Hello,

We supply film crews and surveyors, and we need a six-rotor camera drone of our own. We expect to sell 5,000 a year.

It should lift 6 kg of payload, counting the camera, its mount and any cover, and hover with that for 15 minutes. Ready to fly with our standard camera, it may weigh 13.5 kg. It must use the packs our customers own: hard-cased, 22.2 V, 4.5 Ah, 132 x 86 x 43 mm, 595 g, with contacts rated at 40 A. The camera core has a thermal and a daylight lens, a body of 74 x 42 x 39 mm, and weighs 170 g. Our other payloads clamp to two parallel 12 mm tubes at 155 mm centres, so the aircraft must offer those.

Crews circle a subject for minutes without a break. The picture has to stay level while the aircraft leans 25 degrees, and the camera must look from straight down to 15 degrees above the horizon. In hover, no part of the aircraft may block the view at or below the horizon.

With its rotors turning it must stay within 1.85 m. In the van it stands in a bay 750 mm square and 800 mm high. One person prepares it and changes packs without tools. Packs and wiring should be under a cover. When it is parked, keep the camera 150 mm off the grass. It flies in fair weather only, often from dusty fields, and must take a level landing at three times its full weight.

We can pay about 4,000 euros each, without packs and camera core. The builder we have in mind does machining, sheet metal, casting, moulding, composites, welding, printing and electronics, in house or through nearby suppliers.

Regards

# The design

**What has to be lifted, and for how long**

The pieces of the standard aircraft add up to 12.3 kg, and I allow 0.3 kg for leads and plugs. Cover, gimbal and camera take about 1.6 kg of these 12.6 kg and count as payload, so the airframe with packs weighs 11 kg. Payload brings it to 17 kg, or 167 N. A full weight of 15.5 kg would leave only 4.5 kg for payload.

Large slow rotors save power, and the 1.85 m limit caps them. I put the shafts about 566 mm from the centre at blade height and use 533 mm propellers, which gives 1.66 m over the tips. The tightest neighbours clear by about 31 mm. I estimate 0.66 N m at 3,820 rpm for each rotor at full weight, so six take 1,580 W at the shafts. With 85 % motor efficiency and 100 W for electronics, that is about 1,960 W. Six packs store 600 Wh. If 85 % is usable, they last 15.6 minutes. Rotors of 400 mm would need a third more shaft power and last under 12. Four packs would last about 11.5, even with their weight saved.

The packs' contacts also decide the number. Six controllers at 18 A draw 108 A. Three strings of two packs give 44.4 V and 36 A a pack, or 37 with the electronics. That is inside the 40 A rating if the strings share evenly, which must be measured; two strings would put 54 A through each.

Full thrust is 50 N a rotor, 300 N in all, or 1.8 times the full weight. It takes an estimated 1.2 N m at 5,100 rpm. The 130 rpm/V motor gives 0.073 N m an ampere, so that is 16.4 A against the controller's 18 A limit. The motor drives the hub directly and runs on two 696 bearings. Fair weather lets me leave its bell open for cooling air.

**Arms that fold down beside the legs**

Fixed arms cannot enter a 750 mm bay. Arms that swing level by 90 degrees would still span about 940 mm across the pods. So each arm folds down, from a pivot 180 mm out. With the blades swung back along the arms, the aircraft is about 640 mm wide.

Thrust puts 50 N x 400 mm = 20 N m on the hinge. A lug on the arm root presses against the bracket's bridge some 36 mm above the pivot, with about 560 N. The lock is therefore out of the thrust's path; its sprung nylon hook holds the arm up when the motor is still. Disc springs give 1.4 N m of friction against the arm's 1.9 N m of weight, so a released arm does not drop freely.

Brackets, roots and motor mounts are needed 30,000 times a year each. Milling them from solid would spend the price aim on chips, so they are die-cast in A380 and machined only at seats, holes and stops. This asks for draft and even walls. All six mounts share one casting: each rotor's 3-degree cant comes from the angle of a pin hole in its tube.

The price also decides the plates and most tubes, which are phenolic laminate instead of carbon. At the root's mouth the 28 x 1 mm arm tube sees 50 N x 354 mm / 553 mm³ = 32 MPa. Stiffness is the doubt: at 8 GPa the tube bends about 12 mm at full thrust. The arm's natural frequency must be worked out against rotor speeds and flight control before release; if they meet, the tube needs a thicker wall.

**Legs that leave the view and spare their gears**

The camera needs ground room when parked and a free horizon in flight. Fixed legs would stand in the picture, so two legs swing up to 11 degrees above level.

In a level 3 g landing each skid takes 250 N, at 127 mm from the leg's pivot. A servo on that pivot would face 32 N m; the one I can afford gives 3. A crank and link solve this. The 20 mm crank stands at dead centre when the leg is up and 7 degrees past it, on a stop, when the leg is down. Landing loads then pass into the stop and the frame. A spring holds the crank there with about 0.3 N m. Lifting needs an estimated 2.2 N m at the leg, about 1.4 at the crank. That is so near the servo's rated 1.5 that it must be tested.

Landings are seldom level, so I size the linkage for 500 N on one leg. The link then carries 500 x 127 / 23.7 = about 2,680 N and sees about 165 MPa; 6061-T6 yields near 276. Link, cranks and cheeks are flat and number 10,000 to 20,000 a year with many bores, so they are laser-cut and reamed. Spring pins in the cheeks take the landing shear, and screws only hold the cheeks on.

On hard ground each skid stands on its two end caps, with 125 N on each, 218 mm outside the T-joint. That is 127 MPa in the 18 x 1 mm tube. The laminate's limit is about 116, so the skids are 6061-T6. With the whole landing on one leg they would see 253, close to their yield near 276; a thicker wall has to be worked out against the servo's lift. The struts stay laminate. With the whole landing on one leg a 1 mm wall would see 125 MPa, so theirs is 1.5 mm thick and sees 89.

**A camera under six rotors**

A 25-degree lean turns the required view into 115 degrees down and 40 up. I allow 135 and 45, with 40 degrees of roll each way. Long circling rules out a cable that winds up, so the pan axis has a slip ring and no stops. Hollow motors of 0.25 N m drive all three axes. If half a kilogram sits 10 mm off an axis, it needs 0.05 N m.

The pan arm and yoke are die-cast channels with the harness inside. The tray rests on four silicone balls of 4 N/mm. With about 1.1 kg on them it moves at 19 Hz, well under the rotors' 55 to 64 Hz in hover. The balls hang from the two 12 mm payload rails.

**Cover, wiring and build**

The 540 mm cover is vacuum-formed from 1.6 mm ASA, because an injection tool of that size is hard to pay for at 5,000 a year. It lifts over the satellite masts after three wing studs are turned. The masts hold the compasses well above the supply currents.

A round board between the plates joins the packs and feeds each arm through a 25 A fuse. The leads run inside the tubes, with slack for the fold, to a controller under each motor. It presses on the motor's seat through a thermal pad.

The lower plate is built up first, with bays, board, brackets and leg drives; then the upper plate closes it. Finished arms are pinned in and plugged in through the open hatchway. Legs, payload frame, deck, packs, cover and propellers follow. In service an arm unplugs in its pod, and a skid comes off with one thumb screw.

**Against the brief**

- Payload 6 kg: to be tested. Airframe and payload come to 11 + 6 = 17 kg, or 167 N, and full thrust is 300 N. The motors must be heat-tested at 0.73 N m: hover takes 0.66, and circling at a 25-degree lean a tenth more.
- Hover 15 minutes: to be tested; 15.6 calculated at 17 kg, which leaves little to spare.
- Ready to fly under 13.5 kg: 12.6 kg calculated with leads and plugs; the first aircraft must be weighed.
- Packs, camera core and 155 mm rails: met in size. The bays leave 0.3 mm on each side of the 86 mm wide pack, the case holds the 74 x 42 x 39 mm core, and the rails are 12 mm tubes. Latch and contacts must be tried with a customer's pack.
- Continuous circling, lean and tilt: met in travel. The swinging camera clears the pan arm by only 1.4 mm at the tightest point, from which the castings' tolerances have yet to be taken.
- Free horizon in hover: met; skids and aerials stay above the camera's axis. In a 25-degree sideways lean, an aerial and a skid can dip into view. Does the buyer accept that in circling shots, or must they sit higher?
- Span 1.85 m: met, 1.66 m.
- Van bay: met, about 640 mm wide and 726 mm high.
- No tools: met, but the cover must come off to reach both packs and arm locks.
- Packs and wiring under a cover: met for the packs and the power board; missed for the leads to legs, aerials and payload, which run in the open below the plates, and for those to the satellite receivers, above the deck. Would the buyer accept these in braided sleeves, or rather pay for more covers?
- Camera 150 mm off the grass: met, at least 195 mm in any pose.
- Level 3 g landing: to be tested. On hard ground the skids see 127 MPa against a yield near 276, and the struts 44 MPa against the laminate's 116. Grass spreads the load.
- Fair weather and dust: the pivots have no seals and the motors are open; wear is to be tested.
- Price: not costed, so the 4,000 euros are not shown to be kept; quotes are needed before release. Castings, laminate, the formed cover and standard servos serve it.

**Open points**

- The motors' heat test at 0.73 N m: holds up release.
- The test of lifting the legs with their metal skids: holds up release.
- Sleeves or covers for the outer leads, which the model that follows still lacks: hold up release until the buyer has chosen.
- The hover, landing and dust tests, the first aircraft's weighing, the strings' current sharing and the trial of a customer's pack: hold up release.
- The arm's natural frequency, the skids' wall, the camera's clearance with casting tolerances, and the quotes: hold up release.

design.py (build123d, millimetres) builds the pieces and their assembly, and ends with product, the parts list, where each made piece names the folder of its shop programs. Its other words: bodies: what moves as one, the first standing still; joins: how the copies of a body hold; joints: a tree, each at 0 in the pose drawn; stops: copies that meet at the end of a range; loops: pins that close a linkage; springs: their two ends; cables: drawn only; order: each copy with the way it comes from, and how far; show: about six seconds of the product at work; stands: false if it is held, hung or bolted down; yearly: how many are made in a year; spec: the ratings, loads, sizes and flows of such a product; drives: what moves each axis; tools: tool points with their payload; balances: it walks, flies, swims or balances. Part 1 of 4:

FILE: design.py
"""Folding six-rotor camera aircraft with a round cover, retracting legs and a three-axis gimbal.

The nose points to -y. The aircraft is drawn in flight with its legs up, so the camera is its lowest point.
"""
from math import asin, atan, atan2, cos, degrees, hypot, pi, radians, sin, tan

from build123d import *


# Threads and fits. Machine screws are set with medium thread locker, and plain pivots are greased.
PITCH = {3: 0.5, 4: 0.7}
CLEAR = {3: 3.4, 4: 4.5}
LEAD_IN, PIN_GRIP, CLAMP_PLAY, TUBE_GLUE_GAP = 0.5, 0.03, 0.1, 0.2
DRAFT, CORE_DRAFT, CAST_STOCK = 1, 1.4, 0.3  # outside, and on cores and slides; what a die casting leaves to the cutter

# Centre frame
ARM_ANGLES = (240, 300, 0, 60, 120, 180)  # M1 to M6; M1 and M2 are the red front pair
SPIN = (1, -1, 1, -1, 1, -1)  # 1: anticlockwise from above
BAY_ANGLES = tuple(a + 30 for a in ARM_ANGLES)
PLATE_T, PLATE_R, PLATE_TIP, PLATE_CORNER = 2.5, 173, 26, 4
LOWER_Z, FRAME_GAP = 251, 46  # top of the lower plate; room between the plates
UNDER_Z, UPPER_Z = LOWER_Z - PLATE_T, LOWER_Z + FRAME_GAP
TOP_Z = UPPER_Z + PLATE_T
WINDOW_R, WINDOW_L, WINDOW_W, WINDOW_CORNER = 128, 26, 56, 8
CABLE_HOLE_R, CABLE_HOLE_D, FEED_HOLE_Y, CENTRE_HOLE_D, SOCKET_INSET = 70, 18, 33, 36, 6
GROMMET_D, GROMMET_BORE, GROMMET_LIP = 21, 13, 2
SADDLE_L, SADDLE_H, SADDLE_FLOOR, TIE_DROP, TIE_W = 15, 6.5, 1.5, 4.3, 2.5
SPACER_D, SPACER_AT, END_THREAD = 6, (80, 30), 8
POST_D, POST_H, COVER_POST_R, DECK_POST_R = 8, 46, 122, 76
HATCH_R, HATCH_OPENING_R, HATCH_SCREW_R, FINGER_ROOM_D = 82, 66, 72, 24
DECK_POST_ANGLES = (30, 150, 270)
DECK_R, DECK_T = 134, 2
DECK_Z = TOP_Z + POST_H
DECK_WINDOW_D = 8
PDB_R, BOARD_T, PDB_POST_R, PDB_POST_H = 60, 1.6, 30, 15
PDB_PLUG_R, PDB_DATA_R, PDB_FEED_X, PDB_FEED_Y = 56, 36, 6, 28
VOLTS, XT30_PITCH, XT60_PITCH, MR30_PITCH = 44.4, 5, 7.2, 3.5

# Cover: outer profile (radius, height over the rim)
COVER_Z, COVER_T, COVER_OPENING_R = 241, 1.6, 112
COVER_H = DECK_Z + DECK_T + COVER_T - COVER_Z
COVER_PROFILE = ((270, 0), (256, 42), (190, COVER_H))
COVER_SHOULDER_R, COVER_CROWN_R = 90, 130
NOTCH_R, NOTCH_W = 227, 42
COVER_STUD_R, COVER_STUD_D, RETAINER_D, RETAINER_T, COVER_PILOT_D = 123, 6, 10, 1.5, 9  # quarter-turn studs
RECEPTACLE_H, STUD_BAR_W = 4, 2.6

# Battery bay and pack, measured outward from the aircraft's centre
PACK_R, PACK_L, PACK_W, PACK_H = 90.5, 132, 86, 43
BAY_L, BAY_WALL, BAY_LEDGE_W, BAY_LEDGE_T, BAY_PLAY = 72, 2.4, 8, 2.6, 0.3
BAY_MOUTH_L, BAY_FLARE, BAY_RAMP, PACK_NOSE = 8, 2.5, 1.6, 3
BAY_BOSS_AT, BAY_BOSS_D, BAY_BOSS_H, BAY_PILOT_D = (115, 47.5), 6.4, 9, 2.3
CONTACT_W, CONTACT_H = 30, 16
LATCH_R, LATCH_L, LATCH_W = 150, 6, 22
TONGUE_ROOT, TONGUE_TIP, TONGUE_T, TONGUE_TRAVEL = 44, 28, 2.5, 5  # from the barb, which catches by 1.4 and sinks by 2.2

# Arm hinge, measured from its pivot
HINGE_R, HINGE_H, ARM_RISE, ARM_FOLD = 180, 7, 8, 90
HINGE_Z = LOWER_Z + HINGE_H
PIVOT_D, PIVOT_PLAY, PIVOT_THREAD_L, ARM_PIVOT_L = 5, 0.03, 8, 55
BRACKET_W, BRACKET_GAP, BRACKET_REAR, BRACKET_NOSE = 48, 35, -42, 7
BRACKET_TOP = FRAME_GAP - HINGE_H
BRACKET_SCREWS = [(x, y) for x in (-36, -13) for y in (-20.8, 20.8)]
SHORT_THREAD, BRACKET_WALL, COLUMN_D, PIVOT_FACE_R = 7, 3, 8, 9
BRIDGE_T, BEAM_H, BEAM_W, STOP_X, STOP_W, FACING_R = 3, 6, 4.5, -12, 18, 4
ROOT_W, ROOT_FRONT, ROOT_BOSS, ROOT_FLOOR, ROOT_MOUTH, ROOT_CABLE_D, ROOT_WEB = 33, 16, 6.5, 4, 46, 24, 4
PIVOT_SLEEVE_D, PIVOT_SLEEVE_L, FRICTION_WASHER_D, PIVOT_WASHER_T = 9, 10, 14, 1
ARM_PIVOT_Y = ARM_PIVOT_L - BRACKET_W / 2 - PIVOT_WASHER_T  # under the pivot's head
DISC_SPRING_D, DISC_STACK_H = 15, ARM_PIVOT_Y - PIVOT_SLEEVE_L - ROOT_W / 2  # 750 N, which brakes the fold with 1.4 N m
LUG_W, LUG_L, LUG_TOP, LUG_CORNER, KEEL_W = 14, 8, 47, 1.2, 5
LOCK_AT, LOCK_OPEN, LOCK_PIN_D, LOCK_BOSS_R = (-24, 44.5), 20, 4, 4.5
LOCK_BAR_T, LOCK_TAIL_T, LOCK_TOOTH, LOCK_THROAT_R, LOCK_RIM, LOCK_WEB = 10, 3.5, 11, 2, 3, 4
EAR_GAP, EAR_W = 14.6, 22
LOCK_TAIL, LOCK_TAIL_UNDER, LOCK_SPRING_X = -24, 5.5, -13
LOCK_SPRING_D, LOCK_SPRING_WIRE, SPRING_POCKET_D, SPRING_POCKET_H = 5, 0.6, 5.5, 3
LOCK_SPRING_L = LOCK_AT[1] + LOCK_TAIL_UNDER - BRACKET_TOP + SPRING_POCKET_H

# Arm, measured along it from its pivot
ARM_L, TUBE_RISE, CANT = 400, 20, 3
TUBE_D, TUBE_WALL, SOCKET_D, SOCKET_BORE = 28, 1, 32, 28.2
TUBE_PIN_D, ROOT_PIN_X, MOUNT_PIN_X = 3, 30, -68
SLEEVE_X, SLEEVE_L, SLEEVE_D = 54, 62, 38
RING_T, RING_DRAFT, SLIT_W, PINCH_W, PINCH_EAR = 8, 0.6, 2, 12, 8  # all pinch rings
COLLAR_D = 38

# Pod, measured from where the motor's axis crosses the tube's
POD_R, POD_H, POD_INNER_R, SEAT_T = 35, 18, 33.2, 3
NECK_MOUTH, NECK_FLOOR = -85, -37
NECK_FLARE = ((-50, 0), (-37, 1.8), (-25, 6.5))  # x; wider a side
TUBE_L = ARM_L + NECK_FLOOR - ROOT_FLOOR
POD_SCREW_R, POD_BOSS_D, POD_CABLE_Z, POD_CABLE_D = 29.5, 7, 2, 14  # an XT30 plug passes the neck
PHASE_R, PHASE_ANGLE, PHASE_WINDOW, PHASE_LEAD_PITCH = 27.5, -30, (15, 6.5), 2.2  # an MR30 plug passes the seat
ESC_R, ESC_SCREW_R, ESC_NOTCH_R, ESC_LEAD_NOTCH_R, ESC_BOSS_D, PAD_T = 31, 26, 4.6, 5.5, 7, 3
ESC_SUPPLY_AT, ESC_SIGNAL_AT, ESC_PHASE_AT = (-23, 11.5), (-23, -11), (22, 0)  # keyed sockets, facing the pod's cover
PAD_GAP = 0.8 * PAD_T  # the thermal pad is squeezed by a fifth; the motor screws clear the board by 0.75
ESC_Z = POD_H - SEAT_T - PAD_GAP
CAP_H, CAP_WALL, CAP_LIP_H, CAP_SCREW_SEAT = 5, 1.6, 1.5, 2
VENT_COUNT, VENT_R = 12, 19.5
LENS_D, LENS_FLANGE_D, LENS_FLANGE_T = 24, 29, 1.2

# Motor, measured up from its seat
MOTOR_D, MOTOR_BOLT_R, MOTOR_PILOT_D, MOTOR_PILOT_H = 67, 16, 20, 1
MOTOR_RECESS_H = MOTOR_PILOT_H + 0.25  # the motor seats on its flange, not on its pilot or its lower bearing
FLANGE_D, FLANGE_T, STATOR_SHOULDER_D = 39, 5, 26
STATOR_D, STATOR_BORE, STATOR_Z, STATOR_H, TEETH, MAGNETS = 60, 22, 8, 10, 24, 28
SHAFT_D, BEARING_D, BEARING_W, BEARING_GAP, BEARING_LIP_D = 6, 15, 5, 10, 13
BEARING_SLEEVE_D, BEARING_SLEEVE_BORE = 14.9, 12.5
BEARING_SEAT_D = BEARING_D - 0.015  # N7 for bearings 696; 60 K of warmth takes 0.011 of the grip
SHAFT_SLIDE_D = SHAFT_D - 0.005  # g5: it slides through both bearings, and the wave washer preloads them
UPPER_BEARING_Z = BEARING_W + BEARING_GAP - MOTOR_PILOT_H
STATOR_BOSS_TOP = UPPER_BEARING_Z + BEARING_W + 1
MAGNET_RING_Z, MAGNET_RING_H, MAGNET_RING_BORE = 4, 16, 64.6
BELL_Z, BELL_H, BELL_HUB_D, BELL_RIM_H, BELL_WEB_H = 21.5, 6.5, 26, 2, 4
BELL_SKIRT_H, BELL_SKIRT_BORE, BELL_GRIP = 3.3, 61, 0.03
SPOKES, SPOKE_W, SPOKE_SPAN, SPOKE_CORNER = 6, 6, (16, 29), 2.5
SHAFT_HEAD_D, SHAFT_HEAD_H, SHAFT_L, CLIP_GROOVE_D, CLIP_T, WAVE_T, SHIM_T = 8, 2, 31.5, 5, 0.7, 0.5, 0.5
HUB_Z = BELL_Z + BELL_H
CLIP_Z = -MOTOR_PILOT_H - SHIM_T - CLIP_T
GLUE_GAP = 0.05

# Propeller
PROP_R, PROP_PITCH = 266.5, 178
ROTOR_POSE = (98, 79, 30, 86, 174, 42)  # each hub's angle from its arm
BLADE_PIVOT_R, BLADE_ROOT_D, BLADE_ROOT_T, BLADE_WASHER_T, BLADE_EDGE = 19, 20, 4.4, 0.5, 0.9
BLADE_POST_D, BLADE_PLAY = 8, 0.25
BLADE_FOLD = (-90, 90)
BLADE_CAMBER = 0.056  # of the chord: 50 N at 5100 rpm and 1.2 N m; 17 kg hover at 3820 rpm and 0.66 N m
AEROFOIL = (  # along the chord, share of the thickness, share of the camber
    (0, 0, 0), (0.06, 0.45, 0.28), (0.17, 0.83, 0.66), (0.35, 1, 0.97), (0.6, 0.8, 0.92), (0.82, 0.42, 0.54), (1, 0, 0))
HUB_T, HUB_END_R, HUB_BLOCK_W, HUB_SCREW_R, STRAP_T = 6.5, 8, 14, 9, 2
HUB_POCKET_R, HUB_POCKET, HUB_POCKET_H = 10, (15, 6), 3
HUB_H = HUB_T + BLADE_ROOT_T + 2 * BLADE_WASHER_T
BLADE_ROWS = (  # radius, leading edge, trailing edge, thickness, share of the full pitch angle
    (23.5, 7.5, -7.5, 3.8, 0), (32, 8.5, -9, 4.1, 0), (41, 11, -14, 4.4, 0.2), (51, 14.5, -22, 4.4, 0.5),
    (62, 16.5, -29.5, 4.3, 0.8), (74, 17.5, -33, 4.2, 1), (92, 17.5, -30, 4, 1), (118, 16.5, -25.5, 3.7, 1),
    (150, 15, -20.5, 3.3, 1), (185, 13, -15.5, 2.8, 1), (220, 11, -11.5, 2.3, 1), (248, 9, -8.5, 1.9, 1), (PROP_R, 6, -6.5, 1.5, 1))

# Leg, measured outward and up from its pivot
LEG_X, LEG_Z, LEG_L, LEG_UP, LEG_DOWN = 100, 185, 411, 11, -72
STRUT_D, STRUT_WALL, SKID_D, SKID_BORE, SKID_L = 25, 1.5, 18, 18.25, 540
LEG_SOCKET_W, LEG_SOCKET_D, LEG_HEAD_L, LEG_FLOOR, LEG_MOUTH = 29.8, 29, 36, 39, 80
LEG_SLIT_AT, SAW_D, LEG_WINDOW_AT, LEG_WINDOW_D = (74, 28), 50, (17, 1), 15
FORK_GAP, FORK_END = 16, 33
BASE_TOP, BASE_REAR, BASE_FRONT, BASE_W, BASE_T, BASE_H, BASE_RIB = UNDER_Z - LEG_Z, 36.5, 72.5, 52, 4, 17.5, 8
CHEEK_GAP, CHEEK_T, CHEEK_TOP = 32, 4, 57
CHEEK_Y = CHEEK_GAP / 2 + CHEEK_T
CHEEK_ROW_Z, CHEEK_PIN_D, CHEEK_PIN_L = 51.5, 5, 14  # spring pins take the landing loads, and screws hold the cheeks on
CHEEK_PINS, CHEEK_SCREWS = [(x, CHEEK_ROW_Z) for x in (42, 66)], [(x, CHEEK_ROW_Z) for x in (49.5, 58.5)]
CHEEK_PIN_Y = CHEEK_Y - (CHEEK_T + BASE_RIB) / 2
LINK_PIN_AT, LINK_L, LINK_T, LINK_W, LINK_BOW, LINK_PIN_D, LINK_PLAY = (26, 15), 37, 12, 11, 10.5, 5, 0.3
LINK_PIN_L, CRANK_PIN_L, CROSS_PIN_D, CROSS_PIN_L = 28, 24, 3, 14
CRANK_R, CRANK_T, CRANK_HUB_R, CRANK_END_R, CRANK_SWING = 20, 6, 7.5, 5.5, 187
CRANK_Y = LINK_T / 2 + LINK_PLAY + CRANK_T / 2
CRANK_SHAFT_D, CRANK_SHAFT_PLAY, COUPLING_D, COUPLING_T, HORN_H, HORN_SCREW_R, SERVO_POST_L = 8, 0.05, 22, 4, 14, 7, 30
SERVO_Y = CHEEK_Y + SERVO_POST_L
HORN_Y = SERVO_Y - HORN_H
HORN_D, COUPLING_RIM_H = 19.6, 1.5
SPRING_CRANK_R, SPRING_CRANK_LAG, SPRING_CRANK_Y = 14, 90, CHEEK_Y + 0.5
CRANK_SHAFT_L = HORN_Y + SPRING_CRANK_Y + CRANK_T
SERVO_L, SERVO_W, SERVO_H, SERVO_OFFSET, SERVO_HOLES, SERVO_NOSE, SERVO_FLANGE_T = 40, 20, 44, 10, (48, 10), 8, 2.5
SERVO_FINS, SERVO_CAP_H, SERVO_LEAD_Z = 6, 7, -32
LOWER_ANCHOR_AT, STUD_THREAD_L, UPPER_ANCHOR_L, LOWER_ANCHOR_L = (24, -9), 6, 16, 30
LEG_SPRING_D, LEG_SPRING_WIRE, LEG_SPRING_Y, LEG_SPRING_STRETCH = 15, 1.5, -34.5, 3
TEE_SLEEVE_D, TEE_SLEEVE_L, TEE_SOCKET_D, TEE_MOUTH, TEE_FLOOR = 23.5, 84, 31, -56, -13
TEE_PINCH_AT, TEE_EAR_D, TEE_EAR_H, TEE_SLIT_L = (-47, 20), 13, 4.8, 24
STRUT_L = LEG_L + TEE_FLOOR - LEG_FLOOR
STRUT_BOLT_D, LEG_BOLT_X, LEG_BOLT_SEAT, LEG_BOLT_SEAT_D = 4.1, 48, 13.8, 9  # a bolt clocks and retains the strut
TEE_PIN_X, TEE_PIN_D, TEE_PIN_L, TEE_BOSS_D = -20, 4, 32, 10  # a pin in the strut's notch clocks the skid
STRUT_NOTCH_W, STRUT_NOTCH_L = 4.1, 10
STRUT_RING_D, STRUT_RING_T = 33, 6
SKID_CAP_D, SKID_CAP_L, SKID_CAP_END, RUBBER_GRIP = 30, 32, 7, 0.8
STRAP_D, STRAP_BOSS_W, STRAP_BOSS_R, AERIAL_STUD_L = 29, 7, 18, 4.5
AERIAL_OFFSET, AERIAL_STEM_D, KNUCKLE_D, KNUCKLE_GAP, KNUCKLE_PIN_D, KNUCKLE_SWING = 38, 4.5, 8, 3, 2, 100
AERIAL_ROWS = ((6, 8, 5), (14, 14, 6), (60, 14, 5.5), (84, 9, 4), (104, 5.5, 3), (124, 3, 2))  # from the knuckle; width, thickness
AERIAL_STRAP_X, AERIAL_TWIST, AERIAL_TURN, AERIAL_BEND = (224, 247), (20, 2), (20, 45), (72, 68)  # left and right, as set by hand

# Satellite masts
MAST_R, MAST_ANGLES, MAST_D, MAST_L = 78, (90, 210, 330), 6, 121
MAST_FLOOR, MAST_FOOT_W, MAST_FOOT_L, MAST_SEAT, MAST_BASE_L, MAST_CHEEK_T = 14, 10, 28, 15, 20, 7
MAST_PIVOT_H, MAST_PIVOT_D = MAST_FLOOR + MAST_FOOT_W / 2, 4.3
MAST_Z = MAST_FOOT_L - MAST_FOOT_W / 2 - MAST_SEAT
MAST_SCREWS = [(-6, 3), (6, 3)]
PUCK_D, PUCK_H = 58, 14

# Payload frame
RAIL_D, RAIL_X, RAIL_Z, RAIL_L, RAIL_RING_D = 12, 77.5, 167, 264, 19
HANGER_Y, HANGER_FOOT_W, HANGER_FOOT_H, HANGER_STEM_W, HANGER_WEB, HANGER_SCREW_X = 70, 20, 12, 10, 3, 6
CLAMP_Y, CLAMP_DROP, CLAMP_STEM_W, DAMPER_D, DAMPER_H, DAMPER_NECK_D = HANGER_Y - RING_T, 17, 10, 20, 16, 12
DAMPER_PIN_L, DAMPER_WASHER_D, DAMPER_WASHER_T = 25, 15, 1  # the tray rests on its dampers at 19 Hz; the rotors turn at 55 to 85
CROSS_BAR_T, CROSS_BAR_W = 6, 8
TRAY_T, TRAY_NOSE, TRAY_SLOT_Y = 3, 124, 46
DAMPER_PIN_Z = RAIL_Z - CLAMP_DROP - DAMPER_PIN_L
TRAY_Z = DAMPER_PIN_Z + DAMPER_WASHER_T + DAMPER_H
OUTLET_ANGLE, OUTLET_AT, OUTLET_L, OUTLET_W, OUTLET_H = 210, (156, -14), 40, 24, 6
OUTLET_SOCKETS, OUTLET_SCREWS, OUTLET_D, OUTLET_SOCKET_H = [(3, -9), (3, 9)], [(-8, -15), (-8, 15)], 15, 10
ENCODER_AT, ENCODER_L, ENCODER_W, ENCODER_H, ENCODER_FINS, ENCODER_SCREWS = (-10, -105), 28, 18, 14, 5, [(-9, 0), (9, 0)]
VIDEO_PLUG_AT, VIDEO_PLUG_L = (-9, 7), 18

# Gimbal, measured forward from the pan axis
GIMBAL_Z, GIMBAL_PAN, GIMBAL_TILT, TILT_X = 47, 196, 30, 31
BANK_SWING, TILT_DOWN, TILT_UP = 40, 135, 45  # the pan is endless
GIMBAL_MOTOR_D, GIMBAL_MOTOR_H, GIMBAL_BOLT_R, GIMBAL_BORE = 42, 22, 12.5, 10
CUP_H, CUP_FLOOR, CUP_WALL, CUP_PAD_D, CUP_PAD_H, END_CAP_T = 14, 4, 1.8, 34, 1, 1.5  # the arms end in capped cups
YOKE_W, YOKE_H, PAN_ARM_W, PAN_ARM_H, ARM_WALL, ARM_CORNER, PAN_BEND_R = 10, 24, 11, 26, 2.1, 3.5, 32
ROLL_HOUSING_D, ROLL_HOUSING_BORE, ROLL_HOUSING_L = 48, 43.5, 20
YOKE_SWEEP = 78  # degrees from the neck to each cup
TILT_PIN_D, TILT_PIN_L = 4, 8
TILT_STOP_D, TILT_STOP_R, TILT_STOP_REACH, TILT_OVERRUN = 3, 14, 3, 3  # a screw in the yoke reaches into the camera's trunnion
STOP_RIB_T, STOP_RIB_DRAFT, STOP_RIB_CORNER = 1.5, 2, 1
IDLER_D, IDLER_W, IDLER_GRIP, IDLER_LIP_D, IDLER_LIP_T, IDLER_BOSS_D = 13, 5, 0.01, 10, 2, 18  # an M7 seat for a bearing 624
SLIP_RING_D, SLIP_RING_H, SLIP_FLANGE_D, SLIP_FLANGE_T, SLIP_ROTOR_D = 15.5, 24, 32, 2, 8

# Camera, measured forward from the tilt axis
CAMERA_W, CAMERA_H, CAMERA_CORNER, CAMERA_BACK, CAMERA_MOUTH, CAMERA_WALL, CAMERA_TAPER, CAMERA_BACK_R = 88, 68, 21, -37, 22, 2.2, 2, 7
TRUNNION_X, TRUNNION_D, TRUNNION_BOSS_D, DRIVER_HOLE_D = 46, 41, 8, 4
CAMERA_SEAT_X, CAMERA_SEAT_W, CAMERA_SEAT_Z = 42.3, 26, -10  # under the heads of the tilt motor's screws
FLANGE_OVER, FLANGE_H, BEZEL_OVER, BEZEL_H, BEZEL_WALL, BEZEL_LIP = 6, 4, 1, 8, 2, 1.5
BEZEL_SCREWS, BEZEL_BOSS_D, BEZEL_SEAT = [(0, -27.5), (0, 27.5)], 6.5, 5.5
DAY_LENS_X, DAY_LENS_D, DAY_RING_D, DAY_RING_H = 21, 30, 44, 4
HEAT_LENS_X, HEAT_LENS_D, HOOD_W, HOOD_CORNER, HOOD_H = -24, 24, 35, 7, 22
CORE_W, CORE_H, CORE_FRONT, CORE_SCREWS = 74, 42, 4, [(-20, 0), (20, 0)]

YOKE_GAP = 2 * (TRUNNION_X + GIMBAL_MOTOR_H)
YOKE_R = YOKE_GAP / 2 + CUP_H - YOKE_W / 2 - 0.5  # a half circle round the camera's centre
PAN_ARM_X = TILT_X - YOKE_GAP / 2 - CUP_FLOOR - GIMBAL_MOTOR_H
PAN_ARM_TOP = TRAY_Z - GIMBAL_MOTOR_H - GIMBAL_Z

UP = (Align.CENTER, Align.CENTER, Align.MIN)
DOWN = (Align.CENTER, Align.CENTER, Align.MAX)


def turned(point, angle):
    """A point in a plane, turned about the origin."""
    c, s = cos(radians(angle)), sin(radians(angle))
    return (point[0] * c - point[1] * s, point[0] * s + point[1] * c)


def polar(radius, angle, centre=(0, 0)):
    x, y = turned((radius, 0), angle)
    return (centre[0] + x, centre[1] + y)


def around(points, angles):
    """The points repeated at each of the angles."""
    return [turned(p, a) for a in angles for p in points]


def both_sides(point):
    return [(point[0], -point[1]), point]


def slope(height, angle=DRAFT):
    return height * tan(radians(angle))


# The leg's four-bar: the crank's axis lies in line with both end places of the link pin, so that both are dead centres.
# Lowered, the crank lies on its stop 7 degrees past centre; a 3 g landing at 17 kg puts 1340 N through the link,
# or 2680 N (165 MPa) on one skid or with side drift. The spring pulls the crank onto its stop with 0.33 N m.
LINK_ANGLE = (LEG_UP + LEG_DOWN) / 2 + degrees(atan2(LINK_PIN_AT[1], LINK_PIN_AT[0])) + 90
LINK_FOOT = turned(LINK_PIN_AT, LEG_UP)
LINK_HEAD = polar(LINK_L, LINK_ANGLE, LINK_FOOT)
CRANK_AT = polar(LINK_L - CRANK_R, LINK_ANGLE, LINK_FOOT)
CRANK_STOP_AT = polar(CRANK_END_R + LINK_PIN_D / 2, LINK_ANGLE + CRANK_SWING + 90, polar(9, LINK_ANGLE + CRANK_SWING, CRANK_AT))
SERVO_AT = (CRANK_AT[0] + SERVO_OFFSET, CRANK_AT[1])
SERVO_SCREWS = [(SERVO_AT[0] + i * SERVO_HOLES[0] / 2, SERVO_AT[1] + j * SERVO_HOLES[1] / 2) for i in (-1, 1) for j in (-1, 1)]
SPRING_FOOT, SPRING_HEAD = turned(LOWER_ANCHOR_AT, LEG_UP), polar(SPRING_CRANK_R, LINK_ANGLE - SPRING_CRANK_LAG, CRANK_AT)
LEG_SPRING_ANGLE = degrees(atan2(SPRING_HEAD[1] - SPRING_FOOT[1], SPRING_HEAD[0] - SPRING_FOOT[0]))
LEG_SPRING_L = hypot(SPRING_HEAD[0] - SPRING_FOOT[0], SPRING_HEAD[1] - SPRING_FOOT[1]) - PIVOT_D

# Hole patterns that several pieces share
BRACKET_HOLES = around([(HINGE_R + x, y) for x, y in BRACKET_SCREWS], ARM_ANGLES)
HATCH_HOLES = around([(HATCH_SCREW_R, 0)], (45, 165, 285))
PLATE_SCREWS = around(both_sides(SPACER_AT), BAY_ANGLES)
SPACER_HOLES = PLATE_SCREWS + HATCH_HOLES
BAY_HOLES = around(both_sides(BAY_BOSS_AT), BAY_ANGLES)
CABLE_HOLES = around([(CABLE_HOLE_R, 0)], ARM_ANGLES)
FEED_HOLES = both_sides((0, FEED_HOLE_Y))
PDB_HOLES = around([(PDB_POST_R, 0)], (45, 135, 225, 315))
COVER_HOLES = around([(COVER_POST_R, 0)], ARM_ANGLES)
DECK_HOLES = around([(DECK_POST_R, 0)], DECK_POST_ANGLES)
COVER_STUDS = around([(COVER_STUD_R, 0)], DECK_POST_ANGLES)
MAST_HOLES = around([(MAST_R + x, y) for x, y in MAST_SCREWS], MAST_ANGLES)
HANGERS = [(i * RAIL_X, j * HANGER_Y) for i in (1, -1) for j in (-1, 1)]
HANGER_HOLES = [(x + i * HANGER_SCREW_X, y) for x, y in HANGERS for i in (-1, 1)]
DAMPERS = [(i * RAIL_X, j * CLAMP_Y) for i in (1, -1) for j in (-1, 1)]
MOTOR_HOLES = around([(MOTOR_BOLT_R, 0)], (45, 135, 225, 315))
POD_HOLES = [(-POD_SCREW_R, 0), (POD_SCREW_R, 0)]
ESC_HOLES = both_sides((0, ESC_SCREW_R))
HUB_HOLES = both_sides((0, HUB_SCREW_R))
BLADE_HOLES = [(BLADE_PIVOT_R, 0), (-BLADE_PIVOT_R, 0)]
STRAP_HOLES = {SHAFT_HEAD_D: [(0, 0)], CLEAR[3]: HUB_HOLES, CLEAR[4]: BLADE_HOLES}
HORN_HOLES = both_sides((0, HORN_SCREW_R))
BASE_HOLES = [(HINGE_R + x - LEG_X, y) for x, y in BRACKET_SCREWS]
CHEEK_BORES = [((0, 0), PIVOT_D), (CRANK_AT, CRANK_SHAFT_D), (CRANK_STOP_AT, LINK_PIN_D - PIN_GRIP),
               *[(at, CHEEK_PIN_D) for at in CHEEK_PINS]]
GIMBAL_HOLES = around([(GIMBAL_BOLT_R, 0)], (0, 120, 240))
OUTLET_HOLES = around([(OUTLET_AT[0] + x, OUTLET_AT[1] + y) for x, y in OUTLET_SCREWS], [OUTLET_ANGLE])
ENCODER_HOLES = [(ENCODER_AT[0] + x, ENCODER_AT[1] + y) for x, y in ENCODER_SCREWS]

# The gimbal's motor seats; each one's normal points into the casting. The pan arm is drawn lying down, with y up.
PAN_ARM_SEATS = [Plane((0, PAN_ARM_TOP, 0), (1, 0, 0), (0, -1, 0)), Plane((PAN_ARM_X, 0, 0), (0, -1, 0), (-1, 0, 0))]
YOKE_SEATS = [Plane((-YOKE_GAP / 2 - CUP_FLOOR, 0, 0), (0, 0, -1), (1, 0, 0)), Plane((0, YOKE_GAP / 2, 0), (1, 0, 0), (0, 1, 0))]
IDLER_SEAT = Plane((0, -YOKE_GAP / 2, 0), (1, 0, 0), (0, -1, 0))
CAMERA_SEAT = Plane((TRUNNION_X, 0, 0), (0, 0, 1), (-1, 0, 0))
TRUNNION_END = CAMERA_SEAT.offset(TRUNNION_X + YOKE_GAP / 2 + IDLER_LIP_T + IDLER_W - TILT_PIN_L)

# Two ribs meet the stop screw just past the ends of the tilt, so that the unpowered camera cannot wind up its harness
STOP_RIB_OFFSET = (TILT_STOP_D + STOP_RIB_T) / 2 + slope(TILT_STOP_REACH, STOP_RIB_DRAFT)
STOP_RIB_LEAD = TILT_OVERRUN + degrees(asin(STOP_RIB_OFFSET / TILT_STOP_R))
STOP_RIB_ANGLES = (TILT_DOWN + STOP_RIB_LEAD, -TILT_UP - STOP_RIB_LEAD)


# ---- Features that many pieces share

def holes(plane, points, d, depth):
    """Plain holes that go in from a plane, against its normal."""
    with Locations(plane), Locations(*points):
        Cylinder(d / 2, depth, align=DOWN, mode=Mode.SUBTRACT)


def tapped(plane, points, d, depth):
    """Blind tapped holes, with the tap drill's run-out."""
    holes(plane, points, d, depth)
    holes(plane, points, d - PITCH[d], depth + 3 * PITCH[d])


def lead_in(plane, points, d, size=LEAD_IN):
    """Chamfers at the mouths of bores."""
    with Locations(plane), Locations(*points):
        Cone(d / 2, d / 2 + size, size, align=DOWN, mode=Mode.SUBTRACT)


def above(z):
    return Plane.XY.offset(z)


def below(z):
    """A face that looks down; its y runs backward."""
    return Plane((0, 0, z), x_dir=(1, 0, 0), z_dir=(0, 0, -1))


def side(y):
    """An upright plane at y that looks toward -y; its coordinates are x and z."""
    return Plane.XZ.offset(-y)


def outline(*corners):
    """A sketch through corners (x, y), each rounded if it is given as (x, y, radius)."""
    points = [c[:2] for c in corners]
    clockwise = sum(a[0] * b[1] - a[1] * b[0] for a, b in zip(points, points[1:] + points[:1])) < 0
    with BuildSketch() as sketch:
        Polygon(*(points[::-1] if clockwise else points), align=None)
        for x, y, radius in (c for c in corners if len(c) == 3):
            fillet(sketch.vertices().sort_by_distance((x, y, 0))[0], radius)
    return sketch.sketch


def symmetric(*corners):
    """An outline through these corners and their mirror images in the x axis."""
    return outline(*corners, *[(c[0], -c[1], *c[2:]) for c in reversed(corners)])


def spin(*corners, mode=Mode.ADD):
    """Revolves a profile of (radius, z) corners about z."""
    revolve(Plane.XZ * outline(*corners), Axis.Z, mode=mode)


def drafted(sketch, half, angle=DRAFT, mode=Mode.ADD):
    """Extrudes a sketch to both sides of the parting, with draft."""
    one = extrude(sketch, half, taper=angle, mode=Mode.PRIVATE)
    add(one + one.mirror(Plane(sketch.face())), mode=mode)


def tube(d, bore, length):
    with BuildPart() as part:
        with BuildSketch():
            Circle(d / 2)
            Circle(bore / 2, mode=Mode.SUBTRACT)
        extrude(amount=length)
    return part.part


def pinch_screw_y(ring_d):
    return ring_d / 2 + PINCH_EAR / 2 - 1


def pinch_ring(bore, ring_d, stem=None, width=RING_T):
    """A die-cast ring with two ears toward +y, and a stem of any outline."""
    with BuildPart() as part:
        with BuildSketch() as ring:
            Circle(ring_d / 2)
            RectangleRounded(PINCH_W, ring_d / 2 + PINCH_EAR, 1.5, align=(Align.CENTER, Align.MIN))
            if stem:
                add(stem)
            fillet([v for v in ring.vertices() if abs(hypot(v.X, v.Y) - ring_d / 2) < 0.01 and abs(v.Y) > 1], 1.5)
        extrude(amount=width / 2, taper=RING_DRAFT)
        mirror(about=Plane.XY)
        Cylinder((bore + CLAMP_PLAY) / 2, width, mode=Mode.SUBTRACT)
    return part.part


def pinch_slit(ring_d):
    """The slit between the ears, and the M3 hole of the screw that draws it shut."""
    Box(SLIT_W, ring_d, RING_T, align=(Align.CENTER, Align.MIN, Align.CENTER), mode=Mode.SUBTRACT)
    screw = [(pinch_screw_y(ring_d), 0)]
    holes(Plane.YZ.offset(PINCH_W / 2), screw, 3, PINCH_W)
    holes(Plane.YZ.offset(PINCH_W / 2), screw, CLEAR[3], PINCH_W / 2)



def frame_plate():
    """What both centre plates share: twelve sides and a cable hole at each arm."""
    with BuildSketch() as sketch:
        add(outline(*[(*p, PLATE_CORNER) for p in around(both_sides((PLATE_R, PLATE_TIP)), ARM_ANGLES)]))
        with Locations(*CABLE_HOLES):
            Circle(CABLE_HOLE_D / 2, mode=Mode.SUBTRACT)
    return sketch.sketch


def make_lower_plate():
    with BuildPart() as part:
        extrude(frame_plate(), PLATE_T)
        with BuildSketch():
            with PolarLocations(WINDOW_R, 6, BAY_ANGLES[0]):  # air for the packs
                RectangleRounded(WINDOW_L, WINDOW_W, WINDOW_CORNER)
        extrude(amount=PLATE_T, mode=Mode.SUBTRACT)
        holes(above(PLATE_T), [(0, 0)], CENTRE_HOLE_D, PLATE_T)
        holes(above(PLATE_T), BRACKET_HOLES + SPACER_HOLES + BAY_HOLES + PDB_HOLES + HANGER_HOLES + OUTLET_HOLES, CLEAR[3], PLATE_T)
    return part.part


def make_upper_plate():
    """Solid over the packs, where the inertial units, the regulators and the radio sit"""
    with BuildPart() as part:
        extrude(frame_plate(), PLATE_T)
        with BuildSketch():
            with PolarLocations(HINGE_R, 6):  # notches for the locks
                RectangleRounded(-2 * BRACKET_REAR, EAR_W + 2, PLATE_CORNER)
            with PolarLocations(LATCH_R, 6, BAY_ANGLES[0]):  # slots for the packs' latches
                RectangleRounded(LATCH_L, LATCH_W + 5, 2)
            Circle(HATCH_OPENING_R)
            with Locations(*CABLE_HOLES):  # finger room at the arms' plugs
                Circle(FINGER_ROOM_D / 2)
        extrude(amount=PLATE_T, mode=Mode.SUBTRACT)
        holes(above(PLATE_T), BRACKET_HOLES + SPACER_HOLES, CLEAR[3], PLATE_T)
        holes(above(PLATE_T), COVER_HOLES + DECK_HOLES, CLEAR[4], PLATE_T)
    return part.part


def make_hatch():
    """Carries the flight computer, and goes on once the arms are plugged in. In service an arm is unplugged in its pod"""
    with BuildPart() as part:
        Cylinder(HATCH_R, PLATE_T, align=UP)
        with BuildSketch():
            with PolarLocations(DECK_POST_R + POST_D / 2, 3, DECK_POST_ANGLES[0]):
                SlotCenterToCenter(POST_D, POST_D + 2)
        extrude(amount=PLATE_T, mode=Mode.SUBTRACT)
        holes(above(PLATE_T), CABLE_HOLES + FEED_HOLES, CABLE_HOLE_D, PLATE_T)
        holes(above(PLATE_T), HATCH_HOLES, CLEAR[3], PLATE_T)
    return part.part


def make_deck():
    """Closes the cover's crown and carries the masts"""
    with BuildPart() as part:
        Cylinder(DECK_R, DECK_T, align=UP)
        holes(above(DECK_T), around([(MAST_R - MAST_BASE_L, 0)], MAST_ANGLES), DECK_WINDOW_D, DECK_T)
        holes(above(DECK_T), MAST_HOLES, CLEAR[3], DECK_T)
        holes(above(DECK_T), COVER_HOLES + DECK_HOLES, CLEAR[4], DECK_T)
        holes(above(DECK_T), COVER_STUDS, RETAINER_D + 1, DECK_T)
    return part.part


def pillar(d, length, thread, depth):
    with BuildPart() as part:
        Cylinder(d / 2, length, align=UP)
        chamfer(part.edges().filter_by(GeomType.CIRCLE), 0.3)
        tapped(above(length), [(0, 0)], thread, depth)
        tapped(below(0), [(0, 0)], thread, depth)
    return part.part


def make_spacer():
    return pillar(SPACER_D, FRAME_GAP, 3, SHORT_THREAD)


def make_post():
    return pillar(POST_D, POST_H, 4, END_THREAD)


def dome(inset=0, skirt=0):
    """The cover's solid form, inset from its outside, and carried on below the rim by skirt."""
    rim, shoulder, crown = COVER_PROFILE
    foot = (rim[0] + (skirt + 5) * (rim[0] - shoulder[0]) / shoulder[1], -skirt - 5)
    with BuildPart() as part:
        with BuildSketch(Plane.XZ):
            add(outline((-10, foot[1]), foot, (*shoulder, COVER_SHOULDER_R), (*crown, COVER_CROWN_R), (-10, COVER_H)))
            if inset:
                offset(amount=-inset)
            with Locations((0, -skirt)):
                Rectangle(2 * rim[0], 2 * COVER_H, align=Align.MIN, mode=Mode.INTERSECT)
        revolve(axis=Axis.Z)
    return part.part


def make_cover():
    with BuildPart() as part:
        add(dome())
        add(dome(COVER_T, 1), mode=Mode.SUBTRACT)
        with BuildSketch():
            Circle(COVER_OPENING_R)
            with PolarLocations(NOTCH_R + 2 * NOTCH_W, 6):
                SlotOverall(4 * NOTCH_W, NOTCH_W)
        extrude(amount=COVER_H, mode=Mode.SUBTRACT)
        holes(above(COVER_H), COVER_HOLES, COVER_PILOT_D, COVER_T)  # these drop over the heads of the deck's screws
        holes(above(COVER_H), COVER_STUDS, COVER_STUD_D + 0.5, COVER_T)
    return part.part


def make_battery_bay():
    """A guide with two ramped ledges, open at the top and flared at the front. x runs outward from the aircraft's centre"""
    rear, half, height = PACK_R - BAY_PLAY, PACK_W / 2 + BAY_PLAY, FRAME_GAP - 0.2
    front, throat = rear + BAY_L, rear + BAY_L - BAY_MOUTH_L
    with BuildPart() as part:
        wall = half + BAY_WALL
        extrude(symmetric((rear - BAY_WALL, wall, 5), (throat, wall), (front, wall + BAY_FLARE)), height, taper=DRAFT * 0.6)
        with BuildSketch():
            with Locations(*both_sides(BAY_BOSS_AT)):
                Circle(BAY_BOSS_D / 2)
        extrude(amount=BAY_BOSS_H, taper=DRAFT)
        with BuildPart(mode=Mode.SUBTRACT):
            extrude(symmetric((rear, half, 3), (throat, half), (front + BAY_MOUTH_L, half + 2 * BAY_FLARE)), FRAME_GAP, taper=-DRAFT * 0.6)
            ledges = outline((0, 0), (front, 0), (front, BAY_LEDGE_T - BAY_RAMP), (throat, BAY_LEDGE_T), (0, BAY_LEDGE_T))
            extrude(Plane.XZ * ledges, PACK_W, both=True, mode=Mode.SUBTRACT)
        ledge = half - BAY_LEDGE_W
        extrude(outline((rear + 1, -ledge, 2), (front + 5, -ledge), (front + 5, ledge), (rear + 1, ledge, 2)), BAY_LEDGE_T,
                mode=Mode.SUBTRACT)
        slot, floor = CONTACT_W / 2 + 0.25, FRAME_GAP - CONTACT_H
        mouth = slot + slope(CONTACT_H)
        extrude(Plane.YZ.offset(rear) * outline((-slot, floor), (slot, floor), (mouth, FRAME_GAP), (-mouth, FRAME_GAP)), 2 * BAY_WALL,
                both=True, mode=Mode.SUBTRACT)
        holes(above(BAY_BOSS_H), both_sides(BAY_BOSS_AT), BAY_PILOT_D, BAY_BOSS_H)
    return part.part


def make_distribution_board():
    with BuildPart() as part:
        Cylinder(PDB_R, BOARD_T, align=UP)
        holes(above(BOARD_T), PDB_HOLES, 3.2, BOARD_T)
    return part.part


# ---- Arm

def bracket_boss():
    top = BRACKET_NOSE - slope(2 * HINGE_H)
    return Plane.XZ * outline((-BRACKET_NOSE, -HINGE_H), (BRACKET_NOSE, -HINGE_H), (top, HINGE_H, 6.5), (-top, HINGE_H, 6.5))


def bracket_skin():
    """The hinge bracket's outside, drafted from its foot: cheeks, screw columns, pivot bosses and the lock's ears."""
    foot, wall, crest = -HINGE_H, BRACKET_GAP / 2 - CAST_STOCK + BRACKET_WALL, LOCK_AT[1] + LOCK_BOSS_R
    lean, ear_lean, x, r = slope(FRAME_GAP), slope(crest - BRACKET_TOP), LOCK_AT[0], LOCK_BOSS_R
    with BuildPart() as part:
        extrude(Plane.XZ * outline((BRACKET_REAR, foot), (BRACKET_NOSE, foot), (BRACKET_NOSE - slope(2 * HINGE_H), HINGE_H, 6),
                                   (STOP_X + 4, BRACKET_TOP), (BRACKET_REAR + lean, BRACKET_TOP)), wall, both=True)
        extrude(Plane.YZ * outline((-wall, foot), (wall, foot), (wall - lean, BRACKET_TOP), (lean - wall, BRACKET_TOP)), -BRACKET_REAR,
                both=True, mode=Mode.INTERSECT)
        with Locations(above(foot)), Locations(*BRACKET_SCREWS):
            Cone(COLUMN_D / 2, COLUMN_D / 2 - lean, FRAME_GAP, align=UP)
        extrude(bracket_boss(), BRACKET_W / 2, both=True)
        with BuildPart():
            extrude(Plane.XZ * outline((x - r - 2, BRACKET_TOP), (x + r + 2, BRACKET_TOP), (x + r - 0.5, crest, 4), (x - r + 0.5, crest, 4)),
                    -EAR_W / 2)
            extrude(Plane.YZ * outline((EAR_GAP / 2, BRACKET_TOP), (EAR_W / 2, BRACKET_TOP), (EAR_W / 2 - ear_lean, crest),
                                       (EAR_GAP / 2 + ear_lean, crest)), BRACKET_REAR, mode=Mode.INTERSECT)
            mirror(about=Plane.XZ)
    return part.part


def bracket_room():
    """What the core forms: the room between the cheeks, under the bridge and its beam."""
    foot, gap, under, beam = -HINGE_H, BRACKET_GAP / 2 - CAST_STOCK, BRACKET_TOP - BRIDGE_T, BRACKET_TOP - BEAM_H
    top, stop, rear = gap - slope(FRAME_GAP, CORE_DRAFT), STOP_X + CAST_STOCK, BRACKET_REAR - 1
    with BuildPart() as part:
        extrude(Plane.YZ.offset(rear) * outline((-gap, foot), (gap, foot), (top, BRACKET_TOP), (-top, BRACKET_TOP)), BRACKET_NOSE + 1 - rear)
        extrude(Plane.XZ * outline((rear, under), (STOP_X - BEAM_W - 1, under, 1.5), (STOP_X - BEAM_W, beam, 1), (stop, beam),
                                   (stop + slope(BEAM_H, CORE_DRAFT), BRACKET_TOP), (rear, BRACKET_TOP)), gap, both=True, mode=Mode.SUBTRACT)
        with Locations((LOCK_AT[0] + LOCK_SPRING_X, 0, under)):  # the floor of the spring's pocket
            Cone(SPRING_POCKET_D / 2 + 0.5, SPRING_POCKET_D / 2 + 1.4, 2, align=DOWN, mode=Mode.SUBTRACT)
    return part.part


def bracket_casting():
    with BuildPart() as part:
        add(bracket_skin())
        add(bracket_room(), mode=Mode.SUBTRACT)
        holes(above(BRACKET_TOP), [(LOCK_AT[0] + LOCK_SPRING_X, 0)], SPRING_POCKET_D, SPRING_POCKET_H)
    return part.part

def make_hinge_bracket():
    """A die casting between the plates. Thrust presses the root's lug against the machined front of its bridge"""
    with BuildPart() as part:
        add(bracket_casting())
        with BuildSketch(above(-HINGE_H)):
            RectangleRounded(2 * (PIVOT_FACE_R + FACING_R), BRACKET_GAP, FACING_R)
        extrude(amount=HINGE_H + PIVOT_FACE_R, mode=Mode.SUBTRACT)
        with BuildSketch(above(BRACKET_TOP)):
            with Locations((STOP_X + FACING_R, 0)):
                SlotCenterToCenter(STOP_W, 2 * FACING_R, rotation=90)
        extrude(amount=-BEAM_H, mode=Mode.SUBTRACT)
        holes(side(-BRACKET_W / 2), [(0, 0)], PIVOT_D, BRACKET_W / 2)
        holes(side(0), [(0, 0)], PIVOT_SLEEVE_D, BRACKET_W / 2)
        holes(side(-EAR_W / 2), [LOCK_AT], LOCK_PIN_D - PIN_GRIP, EAR_W)
        tapped(above(BRACKET_TOP), BRACKET_SCREWS, 3, SHORT_THREAD)
        tapped(below(-HINGE_H), BRACKET_SCREWS, 3, SHORT_THREAD + 1)
    return part.part


def make_pivot_sleeve():
    """Slides in one cheek, so that the disc springs press the root against the friction washer on the other"""
    return tube(PIVOT_SLEEVE_D - PIVOT_PLAY, PIVOT_D, PIVOT_SLEEVE_L)


def level(x, z, *radius):
    """A corner that is measured level from the pivot, as it lies on the rising arm."""
    return (*turned((x, z), -ARM_RISE), *radius)


def root_blank():
    """The arm root's outside as cast: a barrel, with the lug above it, and the keel, the pivot's boss and its web below."""
    folded = lambda z: turned((PLATE_R - HINGE_R, z), ARM_FOLD - ARM_RISE)
    rear, stop, hook, beam = STOP_X + 1, STOP_X - CAST_STOCK, STOP_X + LUG_L + CAST_STOCK, BRACKET_TOP - BEAM_H
    top, under, web = TUBE_RISE + SOCKET_D / 2 - 2.5, TUBE_RISE - SOCKET_D / 2 + 2.5, ROOT_WEB / 2
    with BuildPart() as part:
        with Locations(Plane.YZ.offset(ROOT_MOUTH)), Locations((0, TUBE_RISE)):
            Cylinder(SOCKET_D / 2, ROOT_MOUTH - STOP_X, align=DOWN)
        drafted(Plane.XZ * outline(level(rear, 0), (ROOT_MOUTH + 1, 0), (ROOT_MOUTH + 1, LUG_TOP), level(rear, LUG_TOP)), ROOT_W / 2,
                mode=Mode.INTERSECT)
        drafted(Plane.XZ * outline(level(rear + 0.5, beam - 3), level(stop, beam), level(stop, LUG_TOP - 2.5), level(STOP_X + 4, LUG_TOP),
                                   level(hook, LUG_TOP, LUG_CORNER), level(hook, BRACKET_TOP, 2), (ROOT_FRONT, top), (0, top - 2)), LUG_W / 2)
        drafted(Plane.XZ * outline(level(rear + 0.5, under), (*folded(3.5), ROOT_BOSS), (*folded(-10), 1), (ROOT_FRONT, under)), KEEL_W / 2)
        with Locations(Plane.XZ, Plane.ZX):
            Cone(ROOT_BOSS, ROOT_BOSS - slope(ROOT_W / 2), ROOT_W / 2, align=UP)
        drafted(Plane.XZ * outline((-web, 0), (web, 0), (web, TUBE_RISE), (-web, TUBE_RISE)), SOCKET_D / 2 - 0.5)
    return part.part


def root_cable_way(length):
    with BuildPart() as part:
        with Locations(Plane.YZ.offset(ROOT_FLOOR)), Locations((0, TUBE_RISE)):
            Cone(ROOT_CABLE_D / 2 + slope(length, CORE_DRAFT), ROOT_CABLE_D / 2, length, align=DOWN)
    return part.part


def make_arm_root():
    """x runs along the arm from the pivot. Its lug stands upright when spread; its heel stops on the lower plate when folded"""
    mouth, centre = Plane.YZ.offset(ROOT_MOUTH), [(0, TUBE_RISE)]
    with BuildPart() as part:
        add(root_blank())
        with BuildSketch(Plane.XZ):  # both faces of the lug are milled
            for x, z in ((STOP_X - FACING_R, BRACKET_TOP - 2 * BEAM_H), (STOP_X + LUG_L + FACING_R, BRACKET_TOP + FACING_R)):
                SlotCenterPoint(level(x, (z + LUG_TOP) / 2), level(x, LUG_TOP), 2 * FACING_R)
        extrude(amount=LUG_W / 2, both=True, mode=Mode.SUBTRACT)
        holes(mouth, centre, SOCKET_BORE, ROOT_MOUTH - ROOT_FLOOR)
        add(root_cable_way(ROOT_FLOOR - STOP_X + 1), mode=Mode.SUBTRACT)
        lead_in(mouth, centre, SOCKET_BORE)
        holes(side(-ROOT_W / 2), [(0, 0)], PIVOT_D, ROOT_W)
        holes(side(-ROOT_W / 2), [(ROOT_PIN_X, TUBE_RISE)], TUBE_PIN_D - PIN_GRIP, ROOT_W)
    return part.part


def make_arm_lock():
    """A sprung hook with a ramp at its nose; a finger presses its tail. Drawn lying on its side, about its pin"""
    catch, over, foot = STOP_X + LUG_L - LOCK_AT[0] + 0.2, LUG_TOP - LOCK_AT[1] + 0.9, BRACKET_TOP - LOCK_AT[1]
    tail, back, nose = LOCK_TAIL_UNDER, over + LOCK_BAR_T, catch + LOCK_TOOTH
    with BuildPart() as part:
        lever = outline((LOCK_TAIL, tail), (-8, tail), (-4.6, 2), (-4.6, -4.6, 4), (4.6, -4.6, 4), (4.6, over, 1.5), (8, over, 1.5),
                        (8, foot), (10.5, foot), (10.5, over, 2.5), (catch, over, LOCK_THROAT_R), (catch, -2.5), (catch + 2, -2.5),
                        (nose, over + 1), (nose, back, 4), (-1, back, 4), (-7, tail + LOCK_TAIL_T, 4),
                        (LOCK_TAIL, tail + LOCK_TAIL_T, 1.5))
        extrude(lever, LUG_W / 2)
        draft(part.faces().filter_by(Plane.XY, reverse=True), Plane.XY, DRAFT * 0.6)
        left, right, under, top = catch + LOCK_RIM, nose - 2.5, over + LOCK_RIM, back - 2.5
        core = outline((-5, under, 0.6), (left, under, 2), (left, 1.5, 0.6), (right, over + 2, 1), (right, top, 1.5), (0, top, 2))
        extrude(above(LOCK_WEB / 2) * core, LUG_W / 2, taper=-DRAFT, mode=Mode.SUBTRACT)  # a web, between the flanges that take the pull
        mirror(about=Plane.XY)
        with Locations(side(tail + 1)), Locations((LOCK_SPRING_X, 0)):
            Cylinder(1.6, 3.5, align=UP)  # peg for the spring
        holes(above(LUG_W / 2), [(0, 0)], LOCK_PIN_D + 0.2, LUG_W)
    return part.part


def make_lock_spring():
    return tube(LOCK_SPRING_D, LOCK_SPRING_D - 2 * LOCK_SPRING_WIRE, LOCK_SPRING_L)


def arm_tube(hand):
    """The outer pin hole is turned by the rotor's cant."""
    with BuildPart() as part:
        with BuildSketch(Plane.YZ):
            Circle(TUBE_D / 2)
            Circle(TUBE_D / 2 - TUBE_WALL, mode=Mode.SUBTRACT)
        extrude(amount=TUBE_L)
        for x, twist in ((ROOT_PIN_X, 0), (ARM_L + MOUNT_PIN_X, hand * CANT)):
            with Locations((x - ROOT_FLOOR, 0, 0)):
                Cylinder(TUBE_PIN_D / 2, SOCKET_D, rotation=(90 + twist, 0, 0), mode=Mode.SUBTRACT)
    return part.part


def make_arm_tube_ccw():
    return arm_tube(1)


def make_arm_tube_cw():
    return arm_tube(-1)


def make_arm_sleeve():
    """Fills the cover's notch."""
    return tube(SLEEVE_D, TUBE_D - RUBBER_GRIP, SLEEVE_L)


def make_arm_collar():
    with BuildPart() as part:
        add(pinch_ring(TUBE_D, COLLAR_D))
        pinch_slit(COLLAR_D)
    return part.part


def mount_skin():
    """The outside of the motor mount: a drum and a neck that flares into it, drafted from the tube's mid-plane."""
    rim = POD_R - slope(POD_H)
    with BuildPart() as part:
        spin((0, -POD_H), (rim, -POD_H), (POD_R, 0), (rim, POD_H, 1.2), (0, POD_H))
        with Locations(Plane.YZ.offset(NECK_MOUTH)):
            Cone(SOCKET_D / 2, SOCKET_D / 2 + 0.5, -NECK_MOUTH - POD_R + 8, align=UP)
        for x, wide in NECK_FLARE:
            with BuildSketch(Plane.YZ.offset(x)):
                Ellipse(SOCKET_D / 2 + wide, SOCKET_D / 2 - 0.2)
        loft()
    return part.part


def mount_room():
    """The room for the speed controller, open below, round the bosses for its screws and the pod cover's."""
    ceiling = POD_H - SEAT_T
    depth = POD_H + ceiling
    with BuildPart() as part:
        spin((0, -POD_H), (POD_INNER_R, -POD_H), (POD_INNER_R - slope(depth, 1.5), ceiling, 1), (0, ceiling))
        with BuildSketch(above(-POD_H)):
            with PolarLocations(POD_SCREW_R + POD_BOSS_D / 2, 2):
                SlotCenterToCenter(POD_BOSS_D, POD_BOSS_D - 1)
        extrude(amount=depth, taper=-1.5, mode=Mode.SUBTRACT)
        upright = [e for e in part.edges() if e.bounding_box().size.Z > POD_H]
        fillet([e for e in upright if abs((e @ 0.5).Y) > 1 and abs((e @ 0.5).X) > POD_SCREW_R + 1], 0.8)
        with Locations(above(ESC_Z)), Locations(*ESC_HOLES):
            Cone(ESC_BOSS_D / 2 - 0.3, ESC_BOSS_D / 2, PAD_GAP, align=UP, mode=Mode.SUBTRACT)
    return part.part


def phase_window(grow=0):
    """The way for the motor's leads through the seat."""
    with BuildSketch() as sketch:
        with PolarLocations(PHASE_R, 1, PHASE_ANGLE):
            SlotOverall(*(size + 2 * grow for size in PHASE_WINDOW), rotation=90)
    return sketch.sketch


def make_motor_mount():
    seat, mouth = above(POD_H), Plane((NECK_MOUTH, 0, 0), x_dir=(0, 1, 0), z_dir=(-1, 0, 0))
    with BuildPart() as part:
        add(mount_skin())
        add(mount_room(), mode=Mode.SUBTRACT)
        holes(mouth, [(0, 0)], SOCKET_BORE, NECK_FLOOR - NECK_MOUTH)
        lead_in(mouth, [(0, 0)], SOCKET_BORE)
        holes(Plane.YZ, [(0, POD_CABLE_Z)], POD_CABLE_D, -NECK_FLOOR)
        holes(side(-POD_R), [(MOUNT_PIN_X, 0)], TUBE_PIN_D - PIN_GRIP, 2 * POD_R)
        holes(seat, [(0, 0)], MOTOR_PILOT_D, MOTOR_RECESS_H)
        holes(seat, [(0, 0)], BEARING_LIP_D, SEAT_T)
        holes(seat, MOTOR_HOLES, CLEAR[3], SEAT_T)
        extrude(seat * phase_window(), -SEAT_T, mode=Mode.SUBTRACT)
        holes(seat, ESC_HOLES, 3, SEAT_T + PAD_T)
        tapped(below(-POD_H), POD_HOLES, 3, END_THREAD)
    return part.part


def pod_cover_skin():
    rim = POD_R - slope(POD_H)
    with BuildPart() as part:
        spin((0, -CAP_H), (VENT_R + 4, -CAP_H), (VENT_R + 4.4, -CAP_H - 0.6), (VENT_R + 5.6, -CAP_H - 0.6), (VENT_R + 6, -CAP_H),
             (rim - slope(CAP_H, 3), -CAP_H, 4), (rim, 0), (0, 0))
    return part.part


def make_pod_cover():
    """A vented dish with a raised ring; its lip enters the mount. z = 0 is the joint."""
    lip, floor = POD_INNER_R - 0.35, CAP_WALL - CAP_H
    with BuildPart() as part:
        spin((lip - 1.2, 0), (lip, 0), (lip - 0.3, CAP_LIP_H), (lip - 1.15, CAP_LIP_H))
        Box(2 * POD_R, POD_BOSS_D + 4, CAP_LIP_H, align=UP, mode=Mode.SUBTRACT)
        add(pod_cover_skin())
        spin((0, floor), (lip - 1.4, floor, 2), (lip - 1.2, 0), (0, 0), mode=Mode.SUBTRACT)
        with Locations(above(floor)), Locations(*POD_HOLES):
            Cone(4.4, 4.2, -floor, align=UP)
        with Locations(*POD_HOLES):
            Cylinder(CLEAR[3] / 2, CAP_H, align=DOWN, mode=Mode.SUBTRACT)
        holes(above(-CAP_SCREW_SEAT), POD_HOLES, 6.2, CAP_H)
        with BuildSketch():
            Circle(LENS_D / 2)
            with PolarLocations(VENT_R, VENT_COUNT, 180 / VENT_COUNT):
                SlotOverall(6, 2.4, rotation=90)
        extrude(amount=-CAP_H, mode=Mode.SUBTRACT)
    return part.part


def make_lamp_lens():
    """A shallow clear cup; its flange lies on z = 0."""
    r = LENS_D / 2 - 0.2
    with BuildPart() as part:
        spin((0, -CAP_WALL - 0.6), (r - 0.1, -CAP_WALL - 0.6, 0.8), (r, 0), (LENS_FLANGE_D / 2, 0), (LENS_FLANGE_D / 2, LENS_FLANGE_T),
             (r - 1.3, LENS_FLANGE_T), (r - 1.5, -0.8, 0.5), (0, -0.8))
    return part.part


def controller_outline():
    with BuildSketch() as sketch:
        Circle(ESC_R)
        with PolarLocations(POD_SCREW_R + ESC_NOTCH_R, 2):
            SlotCenterToCenter(2 * ESC_NOTCH_R, 2 * ESC_NOTCH_R, mode=Mode.SUBTRACT)
        with Locations(face_down(polar(ESC_R, PHASE_ANGLE))):  # the motor's leads pass here
            Circle(ESC_LEAD_NOTCH_R, mode=Mode.SUBTRACT)
    return sketch.sketch


def face_down(point):
    """A place in the pod as it lies on the controller, whose parts face down."""
    return point[0], -point[1]


def make_speed_controller():
    with BuildPart() as part:
        extrude(controller_outline(), BOARD_T)
        holes(above(BOARD_T), ESC_HOLES, 3.2, BOARD_T)
    return part.part


def make_thermal_pad():
    """Leads the controller's heat into the seat; it keeps clear of the shaft and the motor screws"""
    with BuildPart() as part:
        with BuildSketch():
            RectangleRounded(37, 42, 6)
            Circle(BEARING_LIP_D / 2, mode=Mode.SUBTRACT)
            with Locations(*MOTOR_HOLES):
                Circle(3.2, mode=Mode.SUBTRACT)
        extrude(amount=PAD_T)
    return part.part
